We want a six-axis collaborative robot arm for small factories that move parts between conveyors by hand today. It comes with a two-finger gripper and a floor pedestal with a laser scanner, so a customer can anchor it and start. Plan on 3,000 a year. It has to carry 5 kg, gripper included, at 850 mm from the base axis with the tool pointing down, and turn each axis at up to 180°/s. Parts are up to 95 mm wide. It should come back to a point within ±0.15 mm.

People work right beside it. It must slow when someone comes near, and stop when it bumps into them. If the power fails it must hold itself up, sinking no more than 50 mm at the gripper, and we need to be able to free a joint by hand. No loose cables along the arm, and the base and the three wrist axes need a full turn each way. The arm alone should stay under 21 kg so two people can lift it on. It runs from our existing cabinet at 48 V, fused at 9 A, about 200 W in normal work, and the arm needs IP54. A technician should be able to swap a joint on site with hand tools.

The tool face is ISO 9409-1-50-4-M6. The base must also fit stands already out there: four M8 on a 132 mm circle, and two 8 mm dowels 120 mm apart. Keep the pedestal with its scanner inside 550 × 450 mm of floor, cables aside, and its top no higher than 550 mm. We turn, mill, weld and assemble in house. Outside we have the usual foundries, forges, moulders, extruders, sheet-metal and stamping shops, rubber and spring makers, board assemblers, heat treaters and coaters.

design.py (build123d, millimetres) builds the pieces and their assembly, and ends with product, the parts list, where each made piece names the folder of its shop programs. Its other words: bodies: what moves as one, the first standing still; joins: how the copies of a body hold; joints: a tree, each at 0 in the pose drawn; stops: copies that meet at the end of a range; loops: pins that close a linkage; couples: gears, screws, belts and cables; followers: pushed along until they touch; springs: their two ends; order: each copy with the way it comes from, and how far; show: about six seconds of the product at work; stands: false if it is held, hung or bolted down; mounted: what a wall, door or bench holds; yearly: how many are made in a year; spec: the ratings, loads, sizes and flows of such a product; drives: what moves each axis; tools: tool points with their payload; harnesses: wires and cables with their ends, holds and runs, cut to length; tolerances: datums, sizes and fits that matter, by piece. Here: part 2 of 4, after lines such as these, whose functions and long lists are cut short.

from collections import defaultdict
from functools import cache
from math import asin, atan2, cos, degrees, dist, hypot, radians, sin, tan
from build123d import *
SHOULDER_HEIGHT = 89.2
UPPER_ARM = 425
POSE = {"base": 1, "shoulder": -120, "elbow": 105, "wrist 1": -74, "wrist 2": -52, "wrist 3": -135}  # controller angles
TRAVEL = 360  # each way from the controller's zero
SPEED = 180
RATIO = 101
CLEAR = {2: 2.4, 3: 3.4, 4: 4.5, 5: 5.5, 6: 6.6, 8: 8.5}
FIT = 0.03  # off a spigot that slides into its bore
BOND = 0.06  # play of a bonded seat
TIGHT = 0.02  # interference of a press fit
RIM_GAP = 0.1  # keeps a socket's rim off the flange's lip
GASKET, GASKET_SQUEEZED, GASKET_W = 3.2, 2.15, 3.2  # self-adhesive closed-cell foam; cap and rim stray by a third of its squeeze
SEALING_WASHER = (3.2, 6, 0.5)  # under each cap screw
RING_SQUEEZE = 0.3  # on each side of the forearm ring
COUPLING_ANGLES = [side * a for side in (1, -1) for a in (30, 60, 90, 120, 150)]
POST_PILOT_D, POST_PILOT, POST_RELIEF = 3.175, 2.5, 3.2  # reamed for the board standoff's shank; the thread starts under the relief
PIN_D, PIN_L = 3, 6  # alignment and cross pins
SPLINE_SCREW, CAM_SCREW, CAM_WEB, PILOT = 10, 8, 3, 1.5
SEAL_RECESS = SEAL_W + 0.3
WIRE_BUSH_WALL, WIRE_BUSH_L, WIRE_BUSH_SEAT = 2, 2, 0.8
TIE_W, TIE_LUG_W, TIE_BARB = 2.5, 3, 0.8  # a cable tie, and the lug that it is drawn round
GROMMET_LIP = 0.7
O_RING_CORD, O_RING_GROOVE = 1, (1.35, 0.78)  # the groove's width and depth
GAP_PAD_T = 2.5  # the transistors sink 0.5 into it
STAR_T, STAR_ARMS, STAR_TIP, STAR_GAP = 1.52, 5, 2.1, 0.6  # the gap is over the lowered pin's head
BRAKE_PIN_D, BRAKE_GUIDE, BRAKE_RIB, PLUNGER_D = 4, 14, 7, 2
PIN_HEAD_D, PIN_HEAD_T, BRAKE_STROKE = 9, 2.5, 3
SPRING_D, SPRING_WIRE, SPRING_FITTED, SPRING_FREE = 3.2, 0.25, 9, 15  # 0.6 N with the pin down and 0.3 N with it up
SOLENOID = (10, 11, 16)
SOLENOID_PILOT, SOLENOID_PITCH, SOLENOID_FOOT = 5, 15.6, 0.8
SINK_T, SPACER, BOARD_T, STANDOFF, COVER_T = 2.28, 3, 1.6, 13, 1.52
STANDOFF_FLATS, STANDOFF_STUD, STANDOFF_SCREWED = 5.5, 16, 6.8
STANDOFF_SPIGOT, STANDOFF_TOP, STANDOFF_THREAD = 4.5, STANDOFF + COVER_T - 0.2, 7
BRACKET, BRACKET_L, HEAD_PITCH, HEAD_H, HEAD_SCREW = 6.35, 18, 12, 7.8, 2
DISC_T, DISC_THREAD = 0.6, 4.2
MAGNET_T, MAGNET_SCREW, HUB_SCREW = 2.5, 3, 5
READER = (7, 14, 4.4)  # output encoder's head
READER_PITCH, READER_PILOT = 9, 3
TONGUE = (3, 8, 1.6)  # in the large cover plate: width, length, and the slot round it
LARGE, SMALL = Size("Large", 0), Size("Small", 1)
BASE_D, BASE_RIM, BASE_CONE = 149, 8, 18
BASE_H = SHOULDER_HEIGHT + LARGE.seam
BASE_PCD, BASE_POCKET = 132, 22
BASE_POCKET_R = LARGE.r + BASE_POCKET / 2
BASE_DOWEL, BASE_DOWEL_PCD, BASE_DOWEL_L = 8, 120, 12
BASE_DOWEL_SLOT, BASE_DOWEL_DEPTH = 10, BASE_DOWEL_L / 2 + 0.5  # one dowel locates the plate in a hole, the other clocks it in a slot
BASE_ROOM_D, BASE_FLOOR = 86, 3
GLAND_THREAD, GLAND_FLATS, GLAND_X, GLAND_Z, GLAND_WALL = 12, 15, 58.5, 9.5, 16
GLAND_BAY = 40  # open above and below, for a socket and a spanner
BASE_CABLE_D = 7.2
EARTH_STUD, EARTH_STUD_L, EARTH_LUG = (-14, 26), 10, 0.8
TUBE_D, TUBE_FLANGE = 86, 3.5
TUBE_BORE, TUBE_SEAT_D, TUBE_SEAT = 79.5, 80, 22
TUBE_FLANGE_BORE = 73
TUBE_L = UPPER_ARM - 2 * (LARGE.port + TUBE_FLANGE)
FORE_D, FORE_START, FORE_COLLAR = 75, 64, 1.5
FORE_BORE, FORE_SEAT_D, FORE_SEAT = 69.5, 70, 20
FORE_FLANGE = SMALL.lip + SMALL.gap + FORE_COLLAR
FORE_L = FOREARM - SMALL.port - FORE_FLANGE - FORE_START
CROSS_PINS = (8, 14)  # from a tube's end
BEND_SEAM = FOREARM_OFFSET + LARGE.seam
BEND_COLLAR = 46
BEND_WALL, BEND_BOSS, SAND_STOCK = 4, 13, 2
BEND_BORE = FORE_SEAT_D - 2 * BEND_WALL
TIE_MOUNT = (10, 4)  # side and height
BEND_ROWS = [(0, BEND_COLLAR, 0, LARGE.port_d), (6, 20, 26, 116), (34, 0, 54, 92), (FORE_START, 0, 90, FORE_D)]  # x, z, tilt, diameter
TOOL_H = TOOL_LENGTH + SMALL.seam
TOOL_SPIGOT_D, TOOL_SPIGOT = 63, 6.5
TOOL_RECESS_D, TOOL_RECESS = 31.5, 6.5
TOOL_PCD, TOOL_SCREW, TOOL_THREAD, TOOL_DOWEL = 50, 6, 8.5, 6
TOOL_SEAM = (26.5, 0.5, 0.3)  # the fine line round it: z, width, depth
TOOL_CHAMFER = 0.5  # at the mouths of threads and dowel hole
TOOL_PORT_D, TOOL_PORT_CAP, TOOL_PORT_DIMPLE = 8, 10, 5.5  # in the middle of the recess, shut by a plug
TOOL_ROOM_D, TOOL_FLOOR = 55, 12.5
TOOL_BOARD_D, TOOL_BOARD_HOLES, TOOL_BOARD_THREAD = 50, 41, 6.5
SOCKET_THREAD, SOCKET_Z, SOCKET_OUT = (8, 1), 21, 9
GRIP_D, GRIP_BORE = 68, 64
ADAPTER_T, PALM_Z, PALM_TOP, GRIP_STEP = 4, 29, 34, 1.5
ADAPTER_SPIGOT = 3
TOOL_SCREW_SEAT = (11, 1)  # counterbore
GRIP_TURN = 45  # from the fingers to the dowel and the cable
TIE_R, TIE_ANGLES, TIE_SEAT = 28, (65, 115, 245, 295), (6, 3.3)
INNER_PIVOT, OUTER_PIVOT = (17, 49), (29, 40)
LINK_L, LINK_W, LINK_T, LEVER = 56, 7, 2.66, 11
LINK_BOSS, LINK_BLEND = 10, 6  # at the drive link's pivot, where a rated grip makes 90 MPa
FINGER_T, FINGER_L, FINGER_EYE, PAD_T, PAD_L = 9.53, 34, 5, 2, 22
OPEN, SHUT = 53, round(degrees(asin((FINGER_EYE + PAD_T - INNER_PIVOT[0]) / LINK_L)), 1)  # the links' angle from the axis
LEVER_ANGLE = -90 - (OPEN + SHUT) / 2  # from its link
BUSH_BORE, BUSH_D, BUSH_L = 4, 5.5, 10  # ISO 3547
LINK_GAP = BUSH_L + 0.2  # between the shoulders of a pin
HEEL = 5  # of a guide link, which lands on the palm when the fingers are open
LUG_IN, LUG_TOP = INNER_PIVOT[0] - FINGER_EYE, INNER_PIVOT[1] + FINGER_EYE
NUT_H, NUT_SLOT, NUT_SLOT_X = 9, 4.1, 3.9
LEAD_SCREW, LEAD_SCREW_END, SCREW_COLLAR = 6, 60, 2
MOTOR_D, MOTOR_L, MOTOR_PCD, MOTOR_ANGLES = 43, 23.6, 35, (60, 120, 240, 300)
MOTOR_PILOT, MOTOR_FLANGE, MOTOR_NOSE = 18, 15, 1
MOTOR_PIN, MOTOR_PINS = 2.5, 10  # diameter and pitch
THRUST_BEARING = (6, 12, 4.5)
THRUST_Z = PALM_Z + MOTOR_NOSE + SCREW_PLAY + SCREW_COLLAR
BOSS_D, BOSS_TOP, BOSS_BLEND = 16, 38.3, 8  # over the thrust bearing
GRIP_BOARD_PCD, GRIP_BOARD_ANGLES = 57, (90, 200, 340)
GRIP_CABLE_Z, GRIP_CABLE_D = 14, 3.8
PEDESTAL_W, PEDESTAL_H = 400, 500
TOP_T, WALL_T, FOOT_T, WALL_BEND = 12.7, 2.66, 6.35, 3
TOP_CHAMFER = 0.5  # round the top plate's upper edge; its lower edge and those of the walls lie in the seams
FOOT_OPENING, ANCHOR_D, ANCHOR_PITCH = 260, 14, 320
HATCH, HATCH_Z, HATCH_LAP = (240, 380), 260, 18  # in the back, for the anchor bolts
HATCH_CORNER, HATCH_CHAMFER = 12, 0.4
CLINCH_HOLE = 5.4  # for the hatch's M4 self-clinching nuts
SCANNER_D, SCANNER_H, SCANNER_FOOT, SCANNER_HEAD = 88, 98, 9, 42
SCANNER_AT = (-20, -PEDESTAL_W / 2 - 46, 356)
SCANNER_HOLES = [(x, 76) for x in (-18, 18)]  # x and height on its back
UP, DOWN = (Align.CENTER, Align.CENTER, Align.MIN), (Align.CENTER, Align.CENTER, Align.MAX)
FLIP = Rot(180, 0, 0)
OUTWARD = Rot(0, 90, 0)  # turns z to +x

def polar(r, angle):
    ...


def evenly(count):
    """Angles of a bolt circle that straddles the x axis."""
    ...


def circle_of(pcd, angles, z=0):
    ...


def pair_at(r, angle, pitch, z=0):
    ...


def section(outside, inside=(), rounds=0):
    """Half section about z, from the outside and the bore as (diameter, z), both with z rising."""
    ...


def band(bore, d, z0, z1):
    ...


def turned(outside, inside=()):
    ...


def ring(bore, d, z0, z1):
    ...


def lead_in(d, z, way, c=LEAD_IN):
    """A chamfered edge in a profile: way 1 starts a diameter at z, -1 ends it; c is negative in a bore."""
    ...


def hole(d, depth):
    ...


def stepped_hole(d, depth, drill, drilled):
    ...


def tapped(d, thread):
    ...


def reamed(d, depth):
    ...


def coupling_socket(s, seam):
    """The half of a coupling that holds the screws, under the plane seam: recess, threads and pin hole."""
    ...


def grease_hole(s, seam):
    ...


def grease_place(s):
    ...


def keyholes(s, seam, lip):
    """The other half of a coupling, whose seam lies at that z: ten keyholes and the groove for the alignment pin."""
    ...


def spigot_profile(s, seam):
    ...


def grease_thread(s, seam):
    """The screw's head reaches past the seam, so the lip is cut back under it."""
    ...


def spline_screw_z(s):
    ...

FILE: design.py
@cache
def make_plunger():
    """Only stands on the brake pin's head, so the two need not be in line; its button releases the brake by hand."""
    core, neck = 8, BRAKE_STROKE + SINK_T + SOLENOID[2] + 1.2
    return turned([(PLUNGER_D, 0), (PLUNGER_D, core), (5, core), (5, core + 7), (PLUNGER_D, core + 7), (PLUNGER_D, neck), (5, neck), (5, neck + 1.2)])


# ================================================================ plates, board and encoders
def deck_outline(s, bore):
    """What heat-sink plate and board share: the rim, the notches for the motor's leads and for the plugs from the side port, the post holes."""
    with BuildSketch() as outline:
        Circle(s.board_d / 2)
        Rectangle(2 * s.board_d, s.board_w, mode=Mode.INTERSECT)
        with Locations(circle_of(s.board_d, [s.lead_angle])):
            RectangleRounded(11, 8, 2, mode=Mode.SUBTRACT)
        with Locations((s.board_d / 2, 0)):
            RectangleRounded(14, s.window_w + 1, 2, mode=Mode.SUBTRACT)
        Circle(bore / 2, mode=Mode.SUBTRACT)
        with Locations(circle_of(2 * s.post_r, s.posts)):
            Circle(CLEAR[3] / 2, mode=Mode.SUBTRACT)
    return outline.sketch


def sink_threads(s):
    return pair_at(s.head_r, s.head_angle, HEAD_PITCH, SINK_T) + pair_at(s.brake_r, s.brake_angle, SOLENOID_PITCH, SINK_T)


@cache
def make_heat_sink_plate(s):
    with BuildPart() as plate:
        extrude(deck_outline(s, s.clutch_d + 1.4), SINK_T)
        with Locations(circle_of(2 * s.brake_r, [s.brake_angle], SINK_T)):
            hole(SOLENOID_PILOT, SINK_T)
        with Locations(sink_threads(s)):
            hole(HEAD_SCREW, SINK_T)
    return plate.part


@cache
def make_drive_board(s):
    with BuildPart() as board:
        with BuildSketch():
            add(deck_outline(s, s.hub_d + 1))
            with Locations(circle_of(2 * s.brake_r + 4, [s.brake_angle])):
                RectangleRounded(SOLENOID[0] + 5.4, SOLENOID[1] + 1.4, 1, mode=Mode.SUBTRACT)
            with Locations(circle_of(2 * s.head_r, [s.head_angle])):
                RectangleRounded(BRACKET + 1.2, BRACKET_L + 1.2, 1, mode=Mode.SUBTRACT)
        extrude(amount=BOARD_T)
    return board.part


@cache
def make_gap_pad(s):
    with BuildPart() as pad:
        Box(*s.pad[2:], GAP_PAD_T, align=UP)
    return pad.part


def encoder_hub_profile(s):
    """Pressed onto the motor shaft's end, so that it runs true; it carries the code disc and the axle's bearing."""
    z0, seat = s.clip_groove[2] + 0.3, s.axle_bearing[1] - 0.01
    outside = [*lead_in(s.hub_d, z0, 1, 0.3), (s.hub_d, s.disc_z), (s.disc_bore - FIT, s.disc_z), (s.disc_bore - FIT, s.disc_top)]
    return outside, [*lead_in(s.tail_d, z0, 1, -0.3), (s.tail_d, s.shaft_end), (seat - 1.6, s.shaft_end), (seat - 1.6, s.axle_bearing_z),
                     (seat, s.axle_bearing_z), *lead_in(seat, s.disc_top, -1, -0.3)]


@cache
def make_encoder_hub(s):
    with BuildPart() as hub:
        revolve(section(*encoder_hub_profile(s)), Axis.Z)
        with Locations(circle_of(s.disc_pcd, evenly(4), s.disc_z)):
            tapped(2, DISC_THREAD)
        with Locations(Pos(s.hub_d / 2, 0, s.set_screw_z) * OUTWARD):
            hole(3, 8)
    return hub.part


@cache
def make_encoder_disc(s):
    with BuildPart() as disc:
        revolve(band(s.disc_bore, s.disc_d, 0, DISC_T), Axis.Z)
        with Locations(circle_of(s.disc_pcd, evenly(4), DISC_T)):
            hole(2.2, DISC_T)
    return disc.part


@cache
def make_encoder_bracket():
    with BuildPart() as bracket:
        Box(BRACKET, BRACKET_L, BRACKET, align=UP)
        with Locations(pair_at(0, 0, HEAD_PITCH, BRACKET)):
            hole(CLEAR[HEAD_SCREW], BRACKET)
    return bracket.part


@cache
def make_encoder_head():
    """An optical fork round the disc's edge."""
    with BuildPart() as head:
        with BuildSketch():
            Polygon((3.5, -9), (3.5, 9), (-4, 9), (-9.5, 4), (-9.5, -4), (-4, -9), align=None)
        extrude(amount=HEAD_H)
        with Locations((-9, 0, 4)):
            Box(10, 20, 1.8, mode=Mode.SUBTRACT)
        with Locations(pair_at(0, 0, HEAD_PITCH, HEAD_H)):
            hole(CLEAR[HEAD_SCREW], HEAD_H)
    return head.part


@cache
def make_magnet_ring(s):
    """On its own hub, which stops on the axle bearing's inner ring and is held by a set screw."""
    bore, z0 = s.axle_bearing[0], s.disc_top
    with BuildPart() as magnet:
        revolve(section([(bore + 1.6, z0), (bore + 1.6, z0 + 0.4), (s.magnet_hub_d, z0 + 0.4), (s.magnet_hub_d, s.magnet_z), (s.magnet_d, s.magnet_z),
                         (s.magnet_d, s.axle_top)], [*lead_in(bore, z0, 1, -0.3), (bore, s.axle_top)]), Axis.Z)
        with Locations(Pos(s.magnet_hub_d / 2, 0, s.magnet_screw_z) * OUTWARD):
            hole(2, 5)
    return magnet.part


@cache
def make_ring_reader():
    with BuildPart() as reader:
        Box(*READER, align=DOWN)
        add(turned([(READER_PILOT - FIT, 0), *lead_in(READER_PILOT - FIT, COVER_T - 0.1, -1, 0.3)]))
        with Locations(pair_at(0, 0, READER_PITCH)):
            hole(2, 3.5)
    return reader.part


def tongue_slot():
    width, length, slot = TONGUE
    with BuildSketch() as horseshoe:
        SlotOverall(2 * (length + slot), width + 2 * slot)
        SlotOverall(2 * length, width, mode=Mode.SUBTRACT)
        split(bisect_by=Plane.YZ, keep=Keep.BOTTOM)
    return horseshoe.sketch


def cover_holes(s):
    """Places and diameters. Two reamed holes locate the plate on its standoffs, and a third the reader on the plate."""
    posts = circle_of(2 * s.post_r, s.posts, COVER_T)
    return [(posts[::2], STANDOFF_SPIGOT), (circle_of(2 * s.reader_r, [s.reader_angle], COVER_T), READER_PILOT), (posts[1::2], STANDOFF_SPIGOT + 0.1)]


@cache
def make_cover_plate(s):
    with BuildPart() as plate:
        with BuildSketch() as outline:
            if s is LARGE:
                side = 2 * polar(s.post_r, 45)[0] + 9
                RectangleRounded(side, side, 5)
                with Locations((side / 2, 0)):  # clear of the plugs and their latches
                    Rectangle(34, 58, mode=Mode.SUBTRACT)
                Polygon((-side / 2, -20), (-20, -8), (-20, 8), (-side / 2, 28), align=None, mode=Mode.SUBTRACT)  # and of the read head
                fillet(outline.vertices().filter_by(lambda v: abs(v.Y) < 30), 3)
                with Locations(circle_of(2 * s.post_r - 12, s.posts[1:3])):
                    add(tongue_slot(), mode=Mode.SUBTRACT)
            else:
                Circle(s.disc_d / 2 + 0.5)
                with Locations(circle_of(s.post_r, s.posts)):
                    SlotCenterToCenter(s.post_r, 7.2)
                fillet(outline.vertices().filter_by(lambda v: Vector(v).length < s.post_r - 5), 3)
            RectangleRounded(s.grommet[1], s.grommet[1], 0.8, rotation=s.head_angle + 45, mode=Mode.SUBTRACT)
            with Locations(polar(s.cover_keyhole[1], s.head_angle)):  # the plugs come up here, and only the wires pass on to the middle
                Circle(s.cover_keyhole[0] / 2, mode=Mode.SUBTRACT)
            with Locations(pair_at(s.reader_r, s.reader_angle, READER_PITCH)):
                Circle(CLEAR[2] / 2, mode=Mode.SUBTRACT)
        extrude(amount=COVER_T)
        for places, d in cover_holes(s):
            with Locations(places):
                hole(d, COVER_T)
    return plate.part


def board_standoff_profiles():
    """Below and above its hexagon."""
    pilot, spigot, end = POST_PILOT_D - 0.02, STANDOFF_SPIGOT - FIT, 0.4 - BOARD_T - SPACER - SINK_T - POST_PILOT
    return ([*lead_in(3, -STANDOFF_STUD, 1), (3, end), (pilot, end + 0.2), (pilot, 0)],
            [(spigot, STANDOFF), *lead_in(spigot, STANDOFF_TOP, -1, 0.2)])


@cache
def make_board_standoff():
    """Its shank fits the housing's post and its spigot the cover plate, which holds the reader true to the axis."""
    with BuildPart() as standoff:
        extrude(hexagon(STANDOFF_FLATS, 0), STANDOFF)
        for profile in board_standoff_profiles():
            revolve(section(profile), Axis.Z)
        with Locations((0, 0, STANDOFF_TOP)):
            tapped(3, STANDOFF_THREAD)
    return standoff.part


def grommet_bore(s):
    """It grips only under the tie."""
    bore, neck, high = s.grommet
    grip = high - TIE_BARB - TIE_W
    return [(neck - 1.8, -1), (bore + 0.4, grip - 0.5), (bore, grip), (bore, high)]


@cache
def make_axle_grommet(s):
    """Slit, and pushed in from above. Its square neck can't turn, and a tie round its sleeve squeezes it onto the wires."""
    bore, neck, high = s.grommet
    sleeve, waist = neck - 0.5, high - TIE_BARB
    with BuildPart() as grommet:
        for side, z, thick, taper in ((neck + 2 * GROMMET_LIP, 0, -1, 30), (neck, 0, COVER_T, 0), (neck + 2 * GROMMET_LIP, COVER_T, 1, 0)):
            with BuildSketch(Plane.XY.offset(z)):
                RectangleRounded(side, side, 0.8 + (side - neck) / 2, rotation=45)
            extrude(amount=thick, taper=taper)
        revolve(section([(sleeve, COVER_T), (sleeve, waist), (sleeve + 1, waist), (sleeve + 1, high)]), Axis.Z)
        revolve(section(grommet_bore(s)), Axis.Z, mode=Mode.SUBTRACT)
    return grommet.part  # the slit is cut with a knife, and isn't drawn


@cache
def make_grommet(bore, d, lip, sheet):
    return turned([(lip, -1), (lip, 0), (d, 0), (d, sheet), (lip, sheet), (lip - 1, sheet + 1)], [(bore, -1), (bore, sheet + 1)])


# ================================================================ base, tubes, elbow and tool flange
def base_plate_profile():
    top = BASE_H - RIM_GAP
    outside = [*lead_in(BASE_D, 0, 1), (BASE_D, BASE_RIM + 1), (LARGE.port_d, BASE_CONE), (LARGE.port_d, top)]
    return outside, socket_bore(LARGE, BASE_ROOM_D, BASE_FLOOR, BASE_H)


def socket_bore(s, room, floor, seam):
    return [(room, floor), (room, seam - s.spigot), (s.spigot_d, seam - s.spigot), *lead_in(s.spigot_d, seam - RIM_GAP, -1, -0.3)]


@cache
def make_base_plate():
    outside, room = base_plate_profile()
    with BuildPart() as base:
        revolve(section(outside), Axis.Z)
        revolve(section(room), Axis.Z, mode=Mode.SUBTRACT)
        coupling_socket(LARGE, Plane.XY.offset(BASE_H))
        grease_hole(LARGE, Plane.XY.offset(BASE_H))
        with BuildSketch(Plane.XY.offset(BASE_RIM)):
            with Locations(circle_of(2 * BASE_POCKET_R + 12, evenly(4))):
                SlotCenterToCenter(12, BASE_POCKET)
        extrude(amount=BASE_H, mode=Mode.SUBTRACT)
        with Locations(circle_of(BASE_PCD, evenly(4), BASE_RIM)):
            hole(CLEAR[8], BASE_RIM)
        with Locations(Pos(0, BASE_DOWEL_PCD / 2) * FLIP):
            reamed(BASE_DOWEL, BASE_DOWEL_DEPTH)
        with BuildSketch():
            with Locations((0, -BASE_DOWEL_PCD / 2)):
                SlotOverall(BASE_DOWEL_SLOT, BASE_DOWEL + FIT, rotation=90)
        extrude(amount=BASE_DOWEL_DEPTH, mode=Mode.SUBTRACT)
        with BuildSketch():
            with Locations((GLAND_X + 20, 0)):
                RectangleRounded(40, GLAND_BAY, 4.8)
        extrude(amount=BASE_H, mode=Mode.SUBTRACT)
        with Locations(Pos(GLAND_X, 0, GLAND_Z) * OUTWARD):
            hole(GLAND_THREAD, GLAND_WALL + 1)
        with Locations((*EARTH_STUD, BASE_FLOOR)):
            hole(4, BASE_FLOOR)
    return base.part


def tube_profile(d, bore, seat_d, seat, length):
    inside = [*lead_in(seat_d, 0, 1, -0.3), (seat_d, seat + 1), (bore, seat + 1.5),
              (bore, length - seat - 1.5), (seat_d, length - seat - 1), *lead_in(seat_d, length, -1, -0.3)]
    return [(d, 0), (d, length)], inside


UPPER_TUBE = tube_profile(TUBE_D, TUBE_BORE, TUBE_SEAT_D, TUBE_SEAT, TUBE_L)
FOREARM_TUBE = tube_profile(FORE_D, FORE_BORE, FORE_SEAT_D, FORE_SEAT, FORE_L)
UPPER_PINS = [CROSS_PINS[1], TUBE_L - CROSS_PINS[1]]  # they clock the bonded flanges
FOREARM_PINS = [*CROSS_PINS, *[FORE_L - z for z in CROSS_PINS]]


def cross_pins(d, heights):
    return [Pos(d / 2, 0, z) * OUTWARD for z in heights]


@cache
def make_upper_tube():
    with BuildPart() as tube:
        revolve(section(*UPPER_TUBE), Axis.Z)
        with Locations([Rot(0, 0, 180) * p for p in cross_pins(TUBE_D, UPPER_PINS)]):
            hole(PIN_D - TIGHT, 10)
    return tube.part


def tube_flange_profile():
    s, end, plug = LARGE, TUBE_FLANGE + TUBE_SEAT, TUBE_SEAT_D - BOND
    outside = [*spigot_profile(s, 0), *lead_in(s.port_d, TUBE_FLANGE, -1, 0.6), (plug, TUBE_FLANGE), *lead_in(plug, end, -1, 0.8)]
    return outside, [*lead_in(TUBE_FLANGE_BORE, -s.spigot, 1, -1), (TUBE_FLANGE_BORE, end)]


@cache
def make_tube_flange():
    s = LARGE
    with BuildPart() as flange:
        revolve(section(*tube_flange_profile()), Axis.Z)
        with Locations(circle_of(s.coupling_pcd, COUPLING_ANGLES, TUBE_FLANGE)):
            hole(CLEAR[s.screw], 10)
        with Locations(Pos(-s.coupling_pcd / 2, 0, -s.spigot) * FLIP):
            hole(PIN_D + 0.1, PIN_L / 2 + 0.5)
        grease_thread(s, 0)
        with Locations([Rot(0, 0, 180) * p for p in cross_pins(TUBE_D, [TUBE_FLANGE + UPPER_PINS[0]])]):
            hole(PIN_D - TIGHT, 10)
    return flange.part


def bend_body(wall):
    """A smooth body that turns from the coupling's circle into the forearm's, steered by the two circles between them."""
    half_circle, weights = [(1, 0), (1, 2), (-1, 2), (-1, 0)], [1, 1 / 3, 1 / 3, 1]
    sides = []
    for side in (1, -1):
        net = [[Vector(x, 0, z) + Vector(-u * cos(radians(a)), side * v, -u * sin(radians(a))) * (d / 2 - wall) for u, v in half_circle]
               for x, z, a, d in BEND_ROWS]
        sides.append(Face.make_bezier_surface(net, [weights] * len(net)))
    coupling = Face(Wire([side.edges().sort_by(Axis.Z)[-1] for side in sides]))
    forearm = Face(Wire([side.edges().sort_by(Axis.X)[-1] for side in sides]))
    return Solid(Shell([*sides, coupling, forearm]))


BEND_EXIT = Plane(origin=(FORE_START, 0, 0), x_dir=(0, 0, -1), z_dir=(1, 0, 0))


@cache
def bend_skin():
    with BuildPart() as skin:
        add(bend_body(0))
        extrude(skin.faces().sort_by(Axis.Z)[-1], BEND_SEAM - RIM_GAP - BEND_COLLAR, dir=(0, 0, 1))
        with Locations(BEND_EXIT):
            Cylinder((FORE_SEAT_D - BOND) / 2, FORE_SEAT, align=UP)
    return skin.part


@cache
def bend_core():
    """The hollow is wider than both its mouths, so it takes a sand core."""
    s = LARGE
    face = BEND_SEAM - s.spigot
    with BuildPart() as core:
        add(bend_body(BEND_WALL))
        extrude(core.faces().sort_by(Axis.Z)[-1], BEND_SEAM - BEND_COLLAR, dir=(0, 0, 1))
        with BuildSketch(Plane.XY.offset(face - BEND_BOSS)):
            with Locations(circle_of(s.coupling_pcd + 12, [*COUPLING_ANGLES, 180])):
                SlotCenterToCenter(12, 2 * s.screw)
        extrude(amount=BEND_BOSS + SAND_STOCK, mode=Mode.SUBTRACT)
        split(bisect_by=BEND_EXIT.offset(-BEND_WALL), keep=Keep.BOTTOM)
        with Locations(BEND_EXIT.offset(FORE_SEAT)):
            Cylinder(BEND_BORE / 2, FORE_SEAT + BEND_WALL, align=DOWN)
    return core.part


@cache
def make_elbow_bend():
    with BuildPart() as bend:
        add(bend_skin())
        add(bend_core(), mode=Mode.SUBTRACT)
        coupling_socket(LARGE, Plane.XY.offset(BEND_SEAM))
        grease_hole(LARGE, Plane.XY.offset(BEND_SEAM))
        with Locations([BEND_EXIT.location * p for p in cross_pins(FORE_D, CROSS_PINS)]):
            hole(PIN_D - TIGHT, 10)
    return bend.part


@cache
def make_forearm_tube():
    with BuildPart() as tube:
        revolve(section(*FOREARM_TUBE), Axis.Z)
        with Locations(cross_pins(FORE_D, FOREARM_PINS)):
            hole(PIN_D - TIGHT, 10)
    return tube.part


def forearm_flange_profile():
    s, end, plug, bore = SMALL, FORE_FLANGE + FORE_SEAT, FORE_SEAT_D - BOND, SMALL.spline_d - 10
    outside = [*spigot_profile(s, 0), (s.port_d, FORE_FLANGE), (plug, FORE_FLANGE), *lead_in(plug, end, -1, 0.8)]
    return outside, [*lead_in(bore, -s.spigot, 1, -1), (bore, FORE_FLANGE + 3), (BEND_BORE, FORE_FLANGE + 3), (BEND_BORE, end)]


@cache
def make_forearm_flange():
    s = SMALL
    with BuildPart() as flange:
        revolve(section(*forearm_flange_profile()), Axis.Z)
        revolve(band(s.spline_d, s.port_d + 1, s.lip, s.lip + s.gap), Axis.Z, mode=Mode.SUBTRACT)  # room for heads and spanner
        keyholes(s, 0, s.lip)
        grease_thread(s, 0)
        with Locations(cross_pins(FORE_D, [FORE_FLANGE + z for z in CROSS_PINS])):
            hole(PIN_D - TIGHT, 10)
    return flange.part


def tool_flange_profile():
    outside = [*lead_in(TOOL_SPIGOT_D - 0.02, 0, 1, 0.6), (TOOL_SPIGOT_D - 0.02, TOOL_SPIGOT), *lead_in(SMALL.port_d, TOOL_SPIGOT, 1, 1),
               (SMALL.port_d, TOOL_H - RIM_GAP)]
    recess = [*lead_in(TOOL_RECESS_D, 0, 1, -0.5), (TOOL_RECESS_D, TOOL_RECESS)]
    return outside, recess, socket_bore(SMALL, TOOL_ROOM_D, TOOL_FLOOR, TOOL_H)


@cache
def make_tool_flange():
    outside, recess, room = tool_flange_profile()
    with BuildPart() as flange:
        revolve(section(outside), Axis.Z)
        revolve(section(recess), Axis.Z, mode=Mode.SUBTRACT)
        revolve(section(room), Axis.Z, mode=Mode.SUBTRACT)
        z, width, depth = TOOL_SEAM
        revolve(band(SMALL.port_d - 2 * depth, SMALL.port_d, z, z + width), Axis.Z, mode=Mode.SUBTRACT)
        Cylinder(TOOL_PORT_D / 2, TOOL_FLOOR, align=UP, mode=Mode.SUBTRACT)
        coupling_socket(SMALL, Plane.XY.offset(TOOL_H))
        grease_hole(SMALL, Plane.XY.offset(TOOL_H))
        with Locations([p * FLIP for p in circle_of(TOOL_PCD, evenly(4))]):
            tapped(TOOL_SCREW, TOOL_THREAD)
        with Locations(Pos(TOOL_PCD / 2, 0, 0) * FLIP):
            reamed(TOOL_DOWEL, TOOL_RECESS)
        with Locations(circle_of(TOOL_PCD, [0, *evenly(4)])):
            Cone(TOOL_SCREW / 2 + TOOL_CHAMFER, 0, TOOL_SCREW / 2 + TOOL_CHAMFER, align=UP, mode=Mode.SUBTRACT)
        with Locations(pair_at(0, 0, TOOL_BOARD_HOLES, TOOL_FLOOR)):
            tapped(3, TOOL_BOARD_THREAD)
        with Locations(Pos(SMALL.port_d / 2, 0, SOCKET_Z) * OUTWARD):
            hole(SOCKET_THREAD[0], 12)
    return flange.part


@cache
def make_blanking_plug():
    stem = TOOL_PORT_D + 2 * RING_SQUEEZE
    return turned([*lead_in(TOOL_PORT_CAP, -1, 1), (TOOL_PORT_CAP, 0), (stem, 0), *lead_in(stem, 5, -1, 0.8)],
                  [(TOOL_PORT_DIMPLE, -1), (TOOL_PORT_DIMPLE - 2, 0), (0, 0), (0, 5)])


@cache
def make_tool_board():
    with BuildPart() as board:
        Cylinder(TOOL_BOARD_D / 2, BOARD_T, align=UP)
        with Locations(pair_at(0, 0, TOOL_BOARD_HOLES, BOARD_T)):
            hole(3.2, BOARD_T)
    return board.part


@cache
def make_tool_socket():
    with BuildPart() as socket:
        revolve(section([(SOCKET_THREAD[0], -7), (SOCKET_THREAD[0], 0), (10, 0), (10, 2), (SOCKET_THREAD[0], 2), (SOCKET_THREAD[0], SOCKET_OUT)]), Axis.Z)
        with Locations((0, 0, SOCKET_OUT)):
            hole(5.6, 5)
    return socket.part


@cache
def make_tool_plug():
    """Angled M8 plug on the gripper's lead, which leaves along +y."""
    with BuildPart() as plug:
        revolve(section([(10, 3), (10, 10), (9, 10), *lead_in(9, 18, -1, 1)]), Axis.Z)
        with Locations(Pos(0, 0, 14) * Rot(-90, 0, 0)):
            Cylinder(3.2, 11, align=UP)
        with Locations((0, 0, SOCKET_OUT)):
            hole(SOCKET_THREAD[0], SOCKET_OUT)
    return plug.part


@cache
def make_gland():
    with BuildPart() as gland:
        revolve(section([(GLAND_THREAD, -8), (GLAND_THREAD, 7.5), (GLAND_FLATS - 0.2, 7.5), (GLAND_FLATS - 0.2, 18), (11, 22)]), Axis.Z)
        extrude(hexagon(GLAND_FLATS, 0), 3.5)
        extrude(hexagon(GLAND_FLATS, 7.5), 8)
        Cylinder(BASE_CABLE_D / 2, 50, mode=Mode.SUBTRACT)
    return gland.part


# ================================================================ gripper
def gripper_adapter_profile():
    spigot, step = TOOL_RECESS_D - FIT, ADAPTER_T - GRIP_STEP
    return [*lead_in(spigot, -ADAPTER_SPIGOT, 1), (spigot, 0), *lead_in(GRIP_D, 0, 1), (GRIP_D, step), (GRIP_BORE - 0.05, step),
            *lead_in(GRIP_BORE - 0.05, ADAPTER_T, -1)], []


@cache
def make_gripper_adapter():
    with BuildPart() as adapter:
        revolve(section(*gripper_adapter_profile()), Axis.Z)
        with Locations(circle_of(TOOL_PCD, [a + GRIP_TURN for a in evenly(4)], ADAPTER_T)):
            stepped_hole(*TOOL_SCREW_SEAT, CLEAR[TOOL_SCREW], ADAPTER_T)
        with Locations(circle_of(TOOL_PCD, [GRIP_TURN], ADAPTER_T)):
            hole(TOOL_DOWEL - TIGHT, ADAPTER_T)
        with Locations(circle_of(2 * TIE_R, TIE_ANGLES, ADAPTER_T)):
            hole(3, ADAPTER_T)
    return adapter.part


def gripper_body_profile():
    z0, z1 = ADAPTER_T - GRIP_STEP, PALM_Z + GRIP_STEP
    return [(GRIP_D, z0), (GRIP_D, z1)], [*lead_in(GRIP_BORE, z0, 1, -0.3), *lead_in(GRIP_BORE, z1, -1, -0.3)]


GRIP_ENTRY = Rot(0, 0, GRIP_TURN + 45) * Pos(GRIP_D / 2, 0, GRIP_CABLE_Z) * OUTWARD


@cache
def make_gripper_body():
    with BuildPart() as body:
        revolve(section(*gripper_body_profile()), Axis.Z)
        with Locations(GRIP_ENTRY):
            hole(6, 5)
    return body.part


def palm_profile():
    """The bore holds the motor's pilot, the lead screw's collar and its thrust bearing."""
    step, pilot, room, roof = PALM_Z + GRIP_STEP, PALM_Z + MOTOR_NOSE + 0.2, THRUST_Z + 0.3, THRUST_Z + THRUST_BEARING[2]
    outside = [*lead_in(GRIP_BORE - 0.05, PALM_Z, 1), (GRIP_BORE - 0.05, step), (GRIP_D, step), (GRIP_D, OUTER_PIVOT[1] + 3), (2 * INNER_PIVOT[0] + 5, LUG_TOP)]
    inside = [*lead_in(MOTOR_PILOT, PALM_Z, 1, -0.3), (MOTOR_PILOT, pilot), (MOTOR_FLANGE + 1, pilot), (MOTOR_FLANGE + 1, room),
              *lead_in(THRUST_BEARING[1] + FIT, room, 1, -0.3), (THRUST_BEARING[1] + FIT, roof), (LEAD_SCREW + 1, roof), (LEAD_SCREW + 1, LUG_TOP)]
    return outside, inside


@cache
def make_palm():
    with BuildPart() as palm:
        revolve(section(*palm_profile()), Axis.Z)
        with BuildSketch(Plane.XY.offset(PALM_TOP)) as beside:  # a ridge stays, with the boss in its middle
            Circle(GRIP_D)
            Rectangle(GRIP_D + 2, FINGER_T, mode=Mode.SUBTRACT)
            Circle(BOSS_D / 2, mode=Mode.SUBTRACT)
            fillet(beside.vertices().filter_by(lambda v: abs(v.X) < BOSS_D), BOSS_BLEND)
        extrude(amount=LUG_TOP, mode=Mode.SUBTRACT)
        with Locations((0, 0, BOSS_TOP)):  # its two lugs guide the nut between them
            Box(2 * LUG_IN, GRIP_D, LUG_TOP, align=UP, mode=Mode.SUBTRACT)
        with Locations([Pos(side * x, 0, z) * Rot(90, 0, 0) for x, z in (INNER_PIVOT, OUTER_PIVOT) for side in (1, -1)]):
            Cylinder((BUSH_D - TIGHT) / 2, BOSS_D, mode=Mode.SUBTRACT)
        with Locations(circle_of(2 * TIE_R, TIE_ANGLES, PALM_TOP)):
            stepped_hole(*TIE_SEAT, CLEAR[3], PALM_TOP - PALM_Z)
        with Locations(circle_of(MOTOR_PCD, MOTOR_ANGLES, PALM_TOP)):
            hole(CLEAR[3], PALM_TOP - PALM_Z)
        with Locations(circle_of(GRIP_BOARD_PCD, GRIP_BOARD_ANGLES, PALM_TOP)):
            hole(2, PALM_TOP - PALM_Z)
    return palm.part


@cache
def make_gripper_board():
    """A ring round the motor, notched for the tie screws. It hangs face down under the palm."""
    with BuildPart() as board:
        with BuildSketch():
            Circle(GRIP_BORE / 2 - 0.5)
            Circle(MOTOR_D / 2 + 0.4, mode=Mode.SUBTRACT)
            with Locations(circle_of(2 * TIE_R + 4, TIE_ANGLES)):
                SlotCenterToCenter(4, 3.6, mode=Mode.SUBTRACT)
            with Locations(circle_of(GRIP_BOARD_PCD, [-a for a in GRIP_BOARD_ANGLES])):
                Circle(1.1, mode=Mode.SUBTRACT)
        extrude(amount=BOARD_T)
    return board.part


def link_eyes(lever):
    """A link lies along x from its pivot; the driven one has a lever too."""
    return [(0, 0), (LINK_L, 0)] + [polar(LEVER, LEVER_ANGLE)] * lever


def tapered_arm(length):
    """From the boss round the pivot to an eye on x."""
    a = 90 - degrees(asin((LINK_BOSS - LINK_W) / 2 / length))
    with BuildSketch() as arm:
        with BuildLine():
            boss, eye = CenterArc((0, 0), LINK_BOSS / 2, a, 360 - 2 * a), CenterArc((length, 0), LINK_W / 2, -a, 2 * a)
            Line(boss @ 1, eye @ 0)
            Line(eye @ 1, boss @ 0)
        make_face()
    return arm.sketch


@cache
def make_link(lever):
    with BuildPart() as link:
        with BuildSketch() as outline:
            if lever:
                add(tapered_arm(LINK_L))
                add(tapered_arm(LEVER), rotation=LEVER_ANGLE)
                fillet(outline.vertices().sort_by_distance((*polar(LINK_W, LEVER_ANGLE / 2), 0))[0], LINK_BLEND)
            else:
                SlotCenterPoint((LINK_L / 2, 0), (LINK_L, 0), LINK_W)
                with Locations(Rot(0, 0, -OPEN) * Pos(PALM_TOP - OUTER_PIVOT[1], 0)):
                    RectangleRounded(LINK_W, HEEL, 1.4, align=Align.MIN)
        extrude(amount=LINK_T)
        with Locations([(x, y, LINK_T) for x, y in link_eyes(lever)]):
            hole(PIN_D, LINK_T)
    return link.part


FINGER_EYES = [(0, 0), (OUTER_PIVOT[1] - INNER_PIVOT[1], OUTER_PIVOT[0] - INNER_PIVOT[0])]


@cache
def make_finger():
    """Lies along x from its inner pin, and grips toward -y."""
    (x, y), e = FINGER_EYES[1], FINGER_EYE
    with BuildPart() as finger:
        with BuildSketch() as outline:
            Polygon((-e + 1, -e), (FINGER_L, -e), (FINGER_L, 4), (8, 8), (x + 3, y + e + 0.5), (x - e, y + e + 0.5), (x - e, y - 3), align=None)
            fillet(outline.vertices(), 2)
        extrude(amount=FINGER_T)
        with Locations([(x, y, FINGER_T) for x, y in FINGER_EYES]):
            hole(BUSH_D - TIGHT, FINGER_T)
    return finger.part


@cache
def make_link_bush():
    return turned([*lead_in(BUSH_D, -BUSH_L / 2, 1, 0.2), *lead_in(BUSH_D, BUSH_L / 2, -1, 0.2)], [(BUSH_BORE, -BUSH_L / 2), (BUSH_BORE, BUSH_L / 2)])


def link_pin_profile():
    """The links are pressed home against its shoulders."""
    d, shoulder, end = BUSH_BORE - FIT, LINK_GAP / 2, LINK_GAP / 2 + LINK_T + 0.3
    return [*lead_in(PIN_D + TIGHT, -end, 1, 0.3), (PIN_D + TIGHT, -shoulder), (d, -shoulder), (d, shoulder), (PIN_D + TIGHT, shoulder),
            *lead_in(PIN_D + TIGHT, end, -1, 0.3)], []


@cache
def make_link_pin():
    return turned(*link_pin_profile())


@cache
def make_finger_pad():
    with BuildPart() as pad:
        with BuildSketch():
            RectangleRounded(PAD_L, FINGER_T - 0.5, 1)
        extrude(amount=PAD_T)
    return pad.part


NUT_W = 2 * LUG_IN - 0.1


@cache
def make_drive_nut():
    with BuildPart() as nut:
        Box(NUT_W, BUSH_L, NUT_H)
        with BuildSketch(Plane.XZ):
            with Locations(circle_of(2 * NUT_SLOT_X + LUG_IN, (0, 180))):
                SlotOverall(LUG_IN, NUT_SLOT)
        extrude(amount=BUSH_L, both=True, mode=Mode.SUBTRACT)
        Cylinder(LEAD_SCREW / 2, NUT_H, mode=Mode.SUBTRACT)
    return nut.part


@cache
def make_gripper_motor():
    """An outer-rotor motor with a planetary stage inside its stator."""
    with BuildPart() as motor:
        revolve(section([*lead_in(MOTOR_D, -MOTOR_L, 1, 1), (MOTOR_D, 0), (MOTOR_PILOT - FIT, 0), (MOTOR_PILOT - FIT, MOTOR_NOSE - 0.1)]), Axis.Z)
        with Locations((0, 0, MOTOR_NOSE)):
            hole(MOTOR_FLANGE + 0.06, 6.05)
        with Locations(circle_of(MOTOR_PCD, MOTOR_ANGLES)):
            hole(3, 4.5)
    return motor.part

@cache
def make_motor_flange():
    with BuildPart() as flange:
        Cylinder(MOTOR_FLANGE / 2, 6, align=DOWN)
        with Locations(pair_at(0, 0, MOTOR_PINS)):
            add(turned([(MOTOR_PIN, 0), *lead_in(MOTOR_PIN, SCREW_COLLAR - 0.1, -1, 0.3)]))
    return flange.part


def lead_screw_profile():
    """Gripping pulls its collar against the thrust bearing, so that the motor has only the torque."""
    return [(MOTOR_FLANGE, THRUST_Z - SCREW_COLLAR), (MOTOR_FLANGE, THRUST_Z), (LEAD_SCREW, THRUST_Z), *lead_in(LEAD_SCREW, LEAD_SCREW_END, -1, 0.6)], []


@cache
def make_lead_screw():
    with BuildPart() as screw:
        revolve(section(*lead_screw_profile()), Axis.Z)
        with Locations(pair_at(0, 0, MOTOR_PINS, THRUST_Z)):
            hole(MOTOR_PIN + 0.1, SCREW_COLLAR)
    return screw.part


@cache
def make_thrust_washer(on_shaft):
    """Half of the thrust ball bearing; the balls and their cage are drawn with the shaft's washer"""
    bore, d, high = THRUST_BEARING
    return ring(bore, d - 0.2, 0, high - 1.25) if on_shaft else ring(bore + 0.2, d, high - 1.22, high)


# ================================================================ pedestal and scanner
@cache
def make_pedestal_top():
    with BuildPart() as plate:
        with BuildSketch():
            RectangleRounded(PEDESTAL_W, PEDESTAL_W, WALL_BEND)
        extrude(amount=TOP_T)
        chamfer(plate.edges().group_by(Axis.Z)[-1], TOP_CHAMFER)
        with Locations(circle_of(BASE_PCD, evenly(4), TOP_T)):
            hole(8, TOP_T)
        with Locations(circle_of(BASE_DOWEL_PCD, (0, 180), TOP_T)):
            hole(BASE_DOWEL - TIGHT, TOP_T)
    return plate.part


@cache
def make_pedestal_foot():
    with BuildPart() as plate:
        with BuildSketch():
            RectangleRounded(PEDESTAL_W, PEDESTAL_W, WALL_BEND)
            RectangleRounded(FOOT_OPENING, FOOT_OPENING, 30, mode=Mode.SUBTRACT)
            with GridLocations(ANCHOR_PITCH, ANCHOR_PITCH, 2, 2):
                Circle(ANCHOR_D / 2, mode=Mode.SUBTRACT)
        extrude(amount=FOOT_T)
    return plate.part


WALL_H = PEDESTAL_H - TOP_T - FOOT_T
WALL_FACE = Plane.XZ.offset(PEDESTAL_W / 2)
HATCH_SCREWS = [(i * (HATCH[0] + HATCH_LAP) / 2, k * (HATCH[1] / 2 - 30)) for i in (-1, 1) for k in (-1, 1)]
SCANNER_SCREWS = [(SCANNER_AT[0] + x, SCANNER_AT[2] + z) for x, z in SCANNER_HOLES]


@cache
def make_pedestal_wall(back):
    """Two sides from one sheet, on -y and +x; the back one is turned half round."""
    half = PEDESTAL_W / 2
    inner = half - WALL_T
    with BuildPart() as wall:
        with BuildSketch(Plane.XY.offset(FOOT_T)) as angle:
            Polygon((-half + 1, -half), (half, -half), (half, inner), (inner, inner), (inner, -inner), (-half + 1, -inner), align=None)
            fillet(angle.vertices().sort_by_distance((half, -half, 0))[0], WALL_BEND + WALL_T)
            fillet(angle.vertices().sort_by_distance((inner, -inner, 0))[0], WALL_BEND)
        extrude(amount=WALL_H)
        with BuildSketch(WALL_FACE):
            if back:
                with Locations((0, HATCH_Z)):
                    RectangleRounded(*HATCH, 20)
                    with Locations(HATCH_SCREWS):
                        Circle(CLINCH_HOLE / 2)
            else:
                with Locations(SCANNER_SCREWS):
                    Circle(CLEAR[4] / 2)
        extrude(amount=-WALL_T, mode=Mode.SUBTRACT)
    return wall.part


@cache
def make_hatch():
    with BuildPart() as hatch:
        with BuildSketch():
            RectangleRounded(HATCH[0] + 2 * HATCH_LAP, HATCH[1] + 2 * HATCH_LAP, HATCH_CORNER)
            with Locations(HATCH_SCREWS):
                Circle(CLEAR[4] / 2, mode=Mode.SUBTRACT)
        extrude(amount=COVER_T)
        chamfer(hatch.faces().sort_by(Axis.Z)[-1].outer_wire().edges(), HATCH_CHAMFER)
    return hatch.part


SCANNER_BACK = -PEDESTAL_W / 2 - SCANNER_AT[1]


@cache
def make_scanner_window():
    return turned([(SCANNER_D - 20, SCANNER_FOOT), (SCANNER_D - 8, SCANNER_H - SCANNER_HEAD)])


@cache
def make_scanner_case():
    with BuildPart() as case:
        with Locations((0, 0, SCANNER_H)):
            Cylinder(SCANNER_D / 2, SCANNER_HEAD, align=DOWN)
        fillet(case.edges().sort_by(Axis.Z)[-1], 14)
        revolve(section([*lead_in(SCANNER_D - 2, 0, 1, 3), (SCANNER_D - 2, SCANNER_FOOT)]), Axis.Z)
        with Locations((0, SCANNER_BACK, 2)):
            Box(50, 16, SCANNER_H - 14, align=(Align.CENTER, Align.MAX, Align.MIN))
        add(make_scanner_window(), mode=Mode.SUBTRACT)
        Cylinder(5.5, 12, align=DOWN)
        with Locations([Pos(x, SCANNER_BACK, z) * Rot(-90, 0, 0) for x, z in SCANNER_HOLES]):
            hole(4, 8)
    return case.part


# ================================================================ fasteners
SOCKET_HEAD = {2: (3.8, 1.5), 3: (5.5, 2.5), 4: (7, 3), 6: (10, 5), 8: (13, 6)}  # ISO 4762: head, key
BUTTON_HEAD = {3: (5.7, 1.65, 2), 4: (7.6, 2.2, 2.5), 6: (10.5, 3.3, 4)}  # ISO 7380: head, height, key
HEX_HEAD = {3: (5.5, 2), 4: (7, 2.8)}  # ISO 4017: flats, height


def hexagon(flats, z):
    with BuildSketch(Plane.XY.offset(z)) as outline:
        RegularPolygon(flats / 2, 6, major_radius=False)
    return outline.sketch


def shank(d, length):
    return [*lead_in(d, -length, 1, 0.12 * d), (d, 0)]


@cache
def make_cap_screw(d, length):
    head, key = SOCKET_HEAD[d]
    with BuildPart() as screw:
        revolve(section([*shank(d, length), (head, 0), *lead_in(head, d, -1, 0.1 * d)]), Axis.Z)
        extrude(hexagon(key, d), -0.55 * d, mode=Mode.SUBTRACT)
    return screw.part


@cache
def make_button_screw(d, length):
    head, high, key = BUTTON_HEAD[d]
    with BuildPart() as screw:
        revolve(section([*shank(d, length), (head, 0), (head, 0.2 * high), (0.8 * head, 0.7 * high), (0.45 * head, high)]), Axis.Z)
        extrude(hexagon(key, high), -0.65 * high, mode=Mode.SUBTRACT)
    return screw.part


@cache
def make_coupling_screw(s, length):
    """Hexagon screw with a captive washer."""
    flats, high = HEX_HEAD[s.screw]
    with BuildPart() as screw:
        revolve(section([*shank(s.screw, length - s.washer), (2 * s.screw, 0), (2 * s.screw, s.washer)]), Axis.Z)
        extrude(hexagon(flats, s.washer), high)
    return screw.part


@cache
def make_pan_screw(d, length):
    with BuildPart() as screw:
        revolve(section([*shank(d, length), (2 * d, 0), *lead_in(2 * d, 0.8 * d, -1, 0.25 * d)]), Axis.Z)
        with Locations(circle_of(0, (0, 90), 0.8 * d)):
            Box(d, 0.2 * d, 0.5 * d, align=DOWN, mode=Mode.SUBTRACT)
    return screw.part


@cache
def make_set_screw(d, length):
    with BuildPart() as screw:
        revolve(section(shank(d, length)), Axis.Z)
        extrude(hexagon({2: 0.9, 3: 1.5}[d], 0), -d / 2, mode=Mode.SUBTRACT)
    return screw.part


@cache
def make_earth_stud():
    """Its head is pressed flush into the underside, and isn't drawn"""
    return turned([(4, 0), *lead_in(4, EARTH_STUD_L, -1)])


@cache
def make_earth_nut():
    """With a captive toothed washer."""
    with BuildPart() as nut:
        Cylinder(4, 0.6, align=UP)
        extrude(hexagon(HEX_HEAD[4][0], 0.6), 3.2)
        Cylinder(2, 10, mode=Mode.SUBTRACT)
    return nut.part


@cache
def make_dowel(d, length):
    return turned([*lead_in(d, 0, 1, 0.1 * d), *lead_in(d, length, -1, 0.1 * d)])


def standoff_thread(length):
    return min(5.3, length - 1.5)


@cache
def make_standoff(length, stud):
    with BuildPart() as standoff:
        extrude(hexagon(STANDOFF_FLATS, 0), length)
        revolve(section(shank(3, stud)), Axis.Z)
        with Locations((0, 0, length)):
            hole(3, standoff_thread(length))
    return standoff.part


@cache
def make_sealing_washer():
    bore, d, t = SEALING_WASHER
    return ring(bore, d, 0, t)


@cache
def make_clinch_nut():
    return turned([(CLINCH_HOLE, -0.9), (CLINCH_HOLE, 0), (7.9, 0), (7.9, 2)], [(4, -0.9), (4, 2)])


@cache
def make_tie_mount(bore):
    """Takes a tie either way; its adhesive foam takes the curve of the bore."""
    side, high = TIE_MOUNT
    with BuildPart() as mount:
        Box(side, side, 1.5, align=UP)
        Box(side - 3, side - 3, high, align=UP)
        with Locations(circle_of(0, (0, 90), 1.5)):
            Box(3.2, side, 1.3, align=UP, mode=Mode.SUBTRACT)
        with Locations((0, 0, bore / 2)):
            Cylinder(bore / 2, side, rotation=(0, -90, 0), mode=Mode.INTERSECT)
    return mount.part


@cache
def make_spacer(bore, d):
    return ring(bore, d, 0, SPACER)


# ================================================================ where each copy stands, and how it gets there
PLACES, BODIES = defaultdict(list), defaultdict(list)
JOINS, JOINTS, COUPLES, FOLLOWERS, LOOPS, STOPS, SPRINGS, DRIVES, ORDER, HARNESSES = ([] for _ in range(10))
X, Y, Z, BACK = (1, 0, 0), (0, 1, 0), (0, 0, 1), (0, 0, -1)


def point(frame, x=0, y=0, z=0):
    return [round(v, 3) for v in (frame * Pos(x, y, z)).position]


def way(frame, along=Z):
    return [round(v, 6) for v in (frame * Pos(*along)).position - frame.position]


def put(piece, body, *places):
    names = [f"{piece}-{len(PLACES[piece]) + k + 1}" for k in range(len(places))]
    PLACES[piece] += places
    BODIES[body] += names
    return names


def step(copies, frame, along=Z, travel=30):
    return {"put": copies, "from": way(frame, along), "travel": travel}


def group(name, steps, frame, along=Z, travel=30, **more):
    return [{"group": name, "steps": steps}, {**step(["@" + name], frame, along, travel), **more}]


def join(how, copies, others):
    JOINS.extend([a, b, how] for a in copies for b in others)


def joint(name, kind, on, moves, frame, axis=Z, **more):
    JOINTS.append({"name": name, "type": kind, "on": on, "moves": moves, "at": point(frame), "axis": way(frame, axis), **more})


class Module:
    """One joint. frame: its housing, on the body link; out: its output, on the body driven."""

    def __init__(self, name, s, frame, out, link, driven, sense, extra=0):
        self.name, self.s, self.frame, self.out, self.link, self.driven = name, s, frame, out, link, driven
        self.rotor = name + " rotor"
        self.seam, self.port = out * Pos(0, 0, s.seam - extra), frame * s.port_plane.location
        self.housing = self.put("housing", link)
        self.steps = [{"put": self.housing}]
        self.add_motor()
        self.add_gear("Wrist 2 output flange" if extra else f"{s.name} output flange")
        self.add_brake()
        self.add_encoder_hub()
        self.add_electronics()
        carried = driven in LINKS[:LINKS.index(link)]  # base and shoulder turn their own housings
        joint(name, "hinge", *((driven, link) if carried else (link, driven)), frame, (0, 0, sense), range=[-TRAVEL - POSE[name], TRAVEL - POSE[name]])
        joint(self.rotor, "hinge", link, self.rotor, frame, (0, 0, sense))
        joint(name + " star", "hinge", self.rotor, name + " star", frame, holds_by=self.clutch)  # slips when the pin catches it
        joint(name + " solenoid", "slide", link, name + " plunger", self.brake, range=[0, BRAKE_STROKE])
        joint(name + " brake", "slide", link, name + " brake pin", self.brake, range=[0, BRAKE_STROKE])
        COUPLES.append({"follows": self.rotor, "drive": name, "ratio": -RATIO if carried else RATIO,
                        "between": self.cam + (self.hat if carried else self.spline), "unit": True})
        DRIVES.append({"joint": name, "by": self.stator + self.magnets, "rated": s.rated, "peak": s.peak, "speed": SPEED, "brake": True})

    def put(self, piece, body, *places, frame=None):
        """A piece with a small first letter comes in this module's size."""
        name = piece if piece[0].isupper() else f"{self.s.name} {piece}"
        return put(name, body, *[(frame or self.frame) * p for p in places or [Pos()]])

    def fit(self, copies, along=Z, travel=60):
        self.steps.append(step(copies, self.frame, along, travel))
        return copies

    def bearing(self, name, z):
        return self.put(name + " inner ring", self.rotor, Pos(0, 0, z)), self.put(name + " outer ring", self.link, Pos(0, 0, z))

    def add_motor(self):
        """A mandrel through the hollow shaft guides the rotor's magnets into the stator."""
        s, frame = self.s, self.frame
        self.stator = self.fit(self.put("stator", self.link, Rot(0, 0, s.lead_angle)), BACK, 90)
        self.fit(self.put("preload spring", self.link, Pos(0, 0, s.rear_top)), BACK, 90)
        self.shaft, self.magnets = self.put("motor shaft", self.rotor, HUB_TURN), self.put("rotor", self.rotor)
        (front, front_outer), (rear, rear_outer) = self.bearing("front bearing", s.front_z), self.bearing("rear bearing", s.rear_z)
        plate, clip = self.put("bearing plate", self.link), self.put("retaining ring", self.link, Pos(0, 0, s.front_top))
        seal = self.put("shaft seal", self.link, Pos(0, 0, s.front_z - 1.5))
        carrier = group(self.name + " bearing plate", [{"put": plate}, step(front + front_outer, frame), step(clip, frame)], frame, BACK, 50)
        self.steps += group(self.rotor, [{"put": self.shaft}, step(self.magnets, frame, Z, 60), step(rear + rear_outer, frame, Z, 40), *carrier,
                                         step(seal, frame, BACK)], frame, BACK, 110)
        join("glue", self.stator, self.housing)
        join("glue", self.magnets, self.shaft)
        join("press", front + rear, self.shaft)
        join("press", seal, plate)
        join("snap", clip, plate)

    def add_gear(self, flange_name):
        s, out = self.s, self.out
        self.hat, self.cam = self.put("flexspline", self.link), self.put("wave generator", self.rotor, HUB_TURN)
        self.spline = self.put("circular spline", self.driven, frame=out)
        sunk = O_RING_GROOVE[1] / 2
        o_rings = [step(self.put("hat O-ring", self.link, Pos(0, 0, s.gear_seat - sunk)), out),
                   step(self.put("spline O-ring", self.driven, Pos(0, 0, s.spline_face + sunk)), out, BACK)]
        self.steps += group(self.name + " gear", [{"put": self.hat + self.cam + self.spline}, *o_rings], out, BACK, 50)
        upward = lambda pcd, angles, z: [p * FLIP for p in circle_of(pcd, angles, z)]
        self.fit(self.put("gear screw", self.link, *upward(s.gear_pcd, s.gear_angles, s.gear_face))
                 + self.put("cam screw", self.rotor, *upward(s.cam_pcd, evenly(4), s.nose - CAM_WEB), frame=self.frame * HUB_TURN), BACK, 50)
        self.slide_ring = self.fit(self.put("slide ring", self.link), BACK, 20)
        self.flange, self.axle = self.put(flange_name, self.driven, frame=out), self.put("axle", self.driven, frame=out)
        self.bush = self.put("wire bush", self.driven, Pos(0, 0, WIRE_BUSH_SEAT - WIRE_BUSH_L - s.spigot) * Rot(0, 0, 180), frame=self.seam)
        seal = self.put("sleeve seal", self.driven, Pos(0, 0, s.pilot_top - SEAL_RECESS) * FLIP, frame=out)
        self.steps += group(self.name + " output", [{"put": self.flange}, step(self.bush, out, BACK), step(seal, out), step(self.axle, out)], out, BACK, 130)
        self.fit(self.put("flange screw", self.driven, *upward(s.spline_pcd, evenly(s.spline_screws), spline_screw_z(s)), frame=out), BACK, 20)
        join("glue", self.axle + self.bush, self.flange)
        join("press", seal, self.flange)

    def add_brake(self):
        """Drawn under power: the solenoid holds the pin's head under the star. Without power the spring lifts it between the arms."""
        s, body = self.s, self.name + " brake pin"
        at = circle_of(2 * s.brake_r, [s.brake_angle], s.deck)[0]
        self.brake, seat = self.frame * at, -BRAKE_GUIDE - SPRING_FITTED
        spring = self.fit(self.put("Brake spring", self.link, at * Pos(0, 0, seat)))
        pin = self.fit(self.put("Brake pin", body, at))
        self.fit(self.put("friction washer", self.rotor, HUB_TURN * Pos(0, 0, s.shoulder)))
        star = self.fit(self.put("brake star", self.name + " star", Rot(0, 0, s.brake_angle + 180 / STAR_ARMS) * Pos(0, 0, s.star_z)))
        self.clutch = self.fit(self.put("friction washer", self.rotor, HUB_TURN * Pos(0, 0, s.star_z + STAR_T))) + star
        for k in range(s.disc_springs):
            self.fit(self.put("disc spring", self.rotor, Pos(0, 0, s.spring_z + k * s.disc_spring[2])))
        join("snap", self.fit(self.put("circlip", self.rotor, HUB_TURN * Pos(0, 0, s.clip_z))), self.shaft)
        self.sink = self.fit(self.put("heat-sink plate", self.link, Pos(0, 0, s.sink_z)))
        self.solenoid = self.put("Solenoid", self.link, at * Pos(0, 0, s.sink_top - s.deck))
        plunger = self.put("Solenoid plunger", self.name + " plunger", at * Pos(0, 0, PIN_HEAD_T))
        self.fit(self.solenoid + plunger)
        self.fit(self.put("Solenoid screw", self.link, *pair_at(s.brake_r, s.brake_angle, SOLENOID_PITCH, s.sink_top + SOLENOID_FOOT)))
        STOPS.extend([{"joint": self.name + " brake", "at": 0, "between": pin + self.housing},
                      {"joint": self.name + " brake", "at": BRAKE_STROKE, "between": pin + self.sink}])
        SPRINGS.append({"copy": spring[0], "from": [self.link, point(self.brake, z=seat)], "to": [body, point(self.brake, z=-BRAKE_GUIDE)]})
        FOLLOWERS.append({"joint": self.name + " brake", "between": pin + plunger, "toward": 1})
        DRIVES.append({"joint": self.name + " solenoid", "by": self.solenoid + plunger, "rated": 0.7, "peak": 2, "speed": 150})

    def add_encoder_hub(self):
        s, at = self.s, Pos(0, 0, self.s.axle_bearing_z)
        hub = self.put("encoder hub", self.rotor, HUB_TURN)
        inner, outer = self.put("axle bearing inner ring", self.driven, at), self.put("axle bearing outer ring", self.rotor, at)
        self.steps += group(self.name + " encoder hub", [{"put": hub}, step(inner + outer, self.frame)], self.frame, Z, 60)
        self.fit(self.put("Set screw", self.rotor, HUB_TURN * Pos(s.keyway_floor + HUB_SCREW, 0, s.set_screw_z) * OUTWARD), way(HUB_TURN, X), 10)
        join("press", outer + self.shaft, hub)

    def add_electronics(self):
        s, link, frame = self.s, self.link, self.frame
        posts = lambda z: circle_of(2 * s.post_r, s.posts, z)
        join("glue", self.fit(self.put("gap pad", link, Pos(*s.pad[:2], s.sink_top))), self.sink)
        self.fit(self.put("Spacer", link, *posts(s.sink_top)))
        self.board = self.fit(self.put("drive board", link, Pos(0, 0, s.board_z)))
        self.fit(self.put("Board standoff", link, *posts(s.board_top)))
        self.fit(self.put("encoder disc", self.rotor, HUB_TURN * Pos(0, 0, s.disc_z)))
        self.fit(self.put("Encoder screw", self.rotor, *[HUB_TURN * p for p in circle_of(s.disc_pcd, evenly(4), s.disc_top)]))
        self.fit(self.put("magnet ring", self.driven, HUB_TURN))
        self.fit(self.put("Magnet screw", self.driven, HUB_TURN * Pos(s.axle_bearing[0] / 2 + MAGNET_SCREW, 0, s.magnet_screw_z) * OUTWARD), way(HUB_TURN, X), 10)
        at = circle_of(2 * s.head_r, [s.head_angle], s.sink_top)[0]
        self.fit(self.put("Encoder bracket", link, at))
        self.head = self.put("Encoder head", link, at * Pos(0, 0, BRACKET))
        self.steps.append({"put": self.head, "path": [way(frame * at, (5.5, 0, 0)), way(frame, (0, 0, 40))]})  # down beside the disc, then over its edge
        self.fit(self.put("Head screw", link, *pair_at(s.head_r, s.head_angle, HEAD_PITCH, s.sink_top + BRACKET + HEAD_H)))
        self.cover = self.put("cover plate", link, Pos(0, 0, s.cover_z))
        self.grommet = self.put("grommet", link, Pos(0, 0, s.cover_z) * Rot(0, 0, s.head_angle))
        self.reader = self.put("Ring reader", link, *circle_of(2 * s.reader_r, [s.reader_angle], s.cover_z))
        screws = self.put("Encoder screw", link, *pair_at(s.reader_r, s.reader_angle, READER_PITCH, s.cover_z + COVER_T))
        self.steps += group(self.name + " cover", [{"put": self.cover}, step(self.reader, frame, BACK), step(screws, frame)], frame)
        self.fit(self.grommet, Z, 30)
        self.fit(self.put("cap standoff", link, *posts(s.cover_z + COVER_T)))
        self.steps += alignment_pin(s, self.port, link, self.housing)

    def couple(self, name, steps, sign, screw="Grease screw"):
        """The screws' heads pass this module's keyholes and the two are twisted home; sign is -1 if the module is what moves."""
        ORDER.extend(group(name, steps, self.seam, (0, 0, -sign), turn={"at": point(self.seam), "axis": way(self.seam), "angle": sign * self.s.twist}))
        flat_ring = self.put("flat ring", self.link)
        ORDER.append({"put": flat_ring, "in_place": "opened"})  # a closed ring, parked on the housing and then slid into the gap
        join("press", flat_ring, self.slide_ring)  # it grips by its own stretch
        grease_screw(self.s, self.seam, self.driven, screw)

    def close(self):
        s = self.s
        middle = Pos(0, 0, GASKET_SQUEEZED / 2 / cos(radians(s.slant))) * s.rim_plane.location
        cap, gasket = self.put("cap", self.link), self.put("cap gasket", self.link, middle * Pos(0, 0, GASKET_SQUEEZED / 2 - GASKET))
        join("glue", gasket, cap)
        seats = circle_of(2 * s.post_r, s.posts, s.cap_floor + s.cap_wall)
        washers, screws = self.put("Sealing washer", self.link, *seats), self.put("Cap screw", self.link, *[p * Pos(0, 0, SEALING_WASHER[2]) for p in seats])
        ORDER.extend(group(self.name + " cap", [{"put": cap}, step(gasket, self.frame, BACK, 50)], self.frame, Z, 50))
        ORDER.extend(step(copies, self.frame, Z, 50) for copies in (washers, screws))


def alignment_pin(s, seam, body, host):
    pin = put("Pin", body, seam * Pos(-s.coupling_pcd / 2, 0, -s.spigot - PIN_L / 2))
    join("press", pin, host)
    return [step(pin, seam)]


def coupling_screws(s, seam, body, lip, piece=None):
    # Five on each side. At keyholes they stand some turns out until the joint is twisted home, and are listed as tight at once
    screws = put(piece or f"{s.name} coupling screw", body, *[seam * p for p in circle_of(s.coupling_pcd, COUPLING_ANGLES, lip)])
    return [{"put": five, "path": [way(seam, (0, 0, 20)), way(seam, (0, side * 120, 0))]} for five, side in ((screws[:5], 1), (screws[5:], -1))]


def grease_screw(s, seam, body, piece="Grease screw"):
    ORDER.append(step(put(piece, body, seam * grease_place(s)), seam, X, 12))


def pinned(body, places, *hosts):
    pins = put("Pin", body, *[p * Pos(0, 0, -PIN_L) for p in places])
    join("press", pins, [h[0] for h in hosts])  # the last reaming goes through tube and flange together, and is listed with each
    return [step([pin], p, Z, 12) for pin, p in zip(pins, places)]


def tie_mount(piece, body, host, frame, bore, z, angle):
    """Stuck into a bore about the frame's z."""
    mount = put(piece, body, frame * Rot(0, 0, angle) * Pos(-bore / 2, 0, z) * OUTWARD)
    join("glue", mount, host)
    return mount


LINKS = ["pedestal", "shoulder link", "upper arm", "forearm", "wrist 1 link", "wrist 2 link", "tool"]
HUB_TURN = Rot(0, 0, 200)  # the set screws look over the low part of the rim
FLOOR = Pos()
BASE = Pos(0, 0, PEDESTAL_H) * Rot(0, 0, 90)
OUT_1 = BASE * Pos(0, 0, SHOULDER_HEIGHT)
FRAME_1 = OUT_1 * Rot(0, 0, 180 + POSE["base"])
OUT_2 = FRAME_1 * LARGE.port_plane.location * Pos(0, 0, -LARGE.seam)
FRAME_2 = OUT_2 * Rot(0, 0, 90 + POSE["shoulder"])
FRAME_3 = FRAME_2 * Pos(UPPER_ARM, 0, 0) * Rot(0, 0, 180)
OUT_3 = FRAME_3 * Rot(0, 0, 180 + POSE["elbow"])
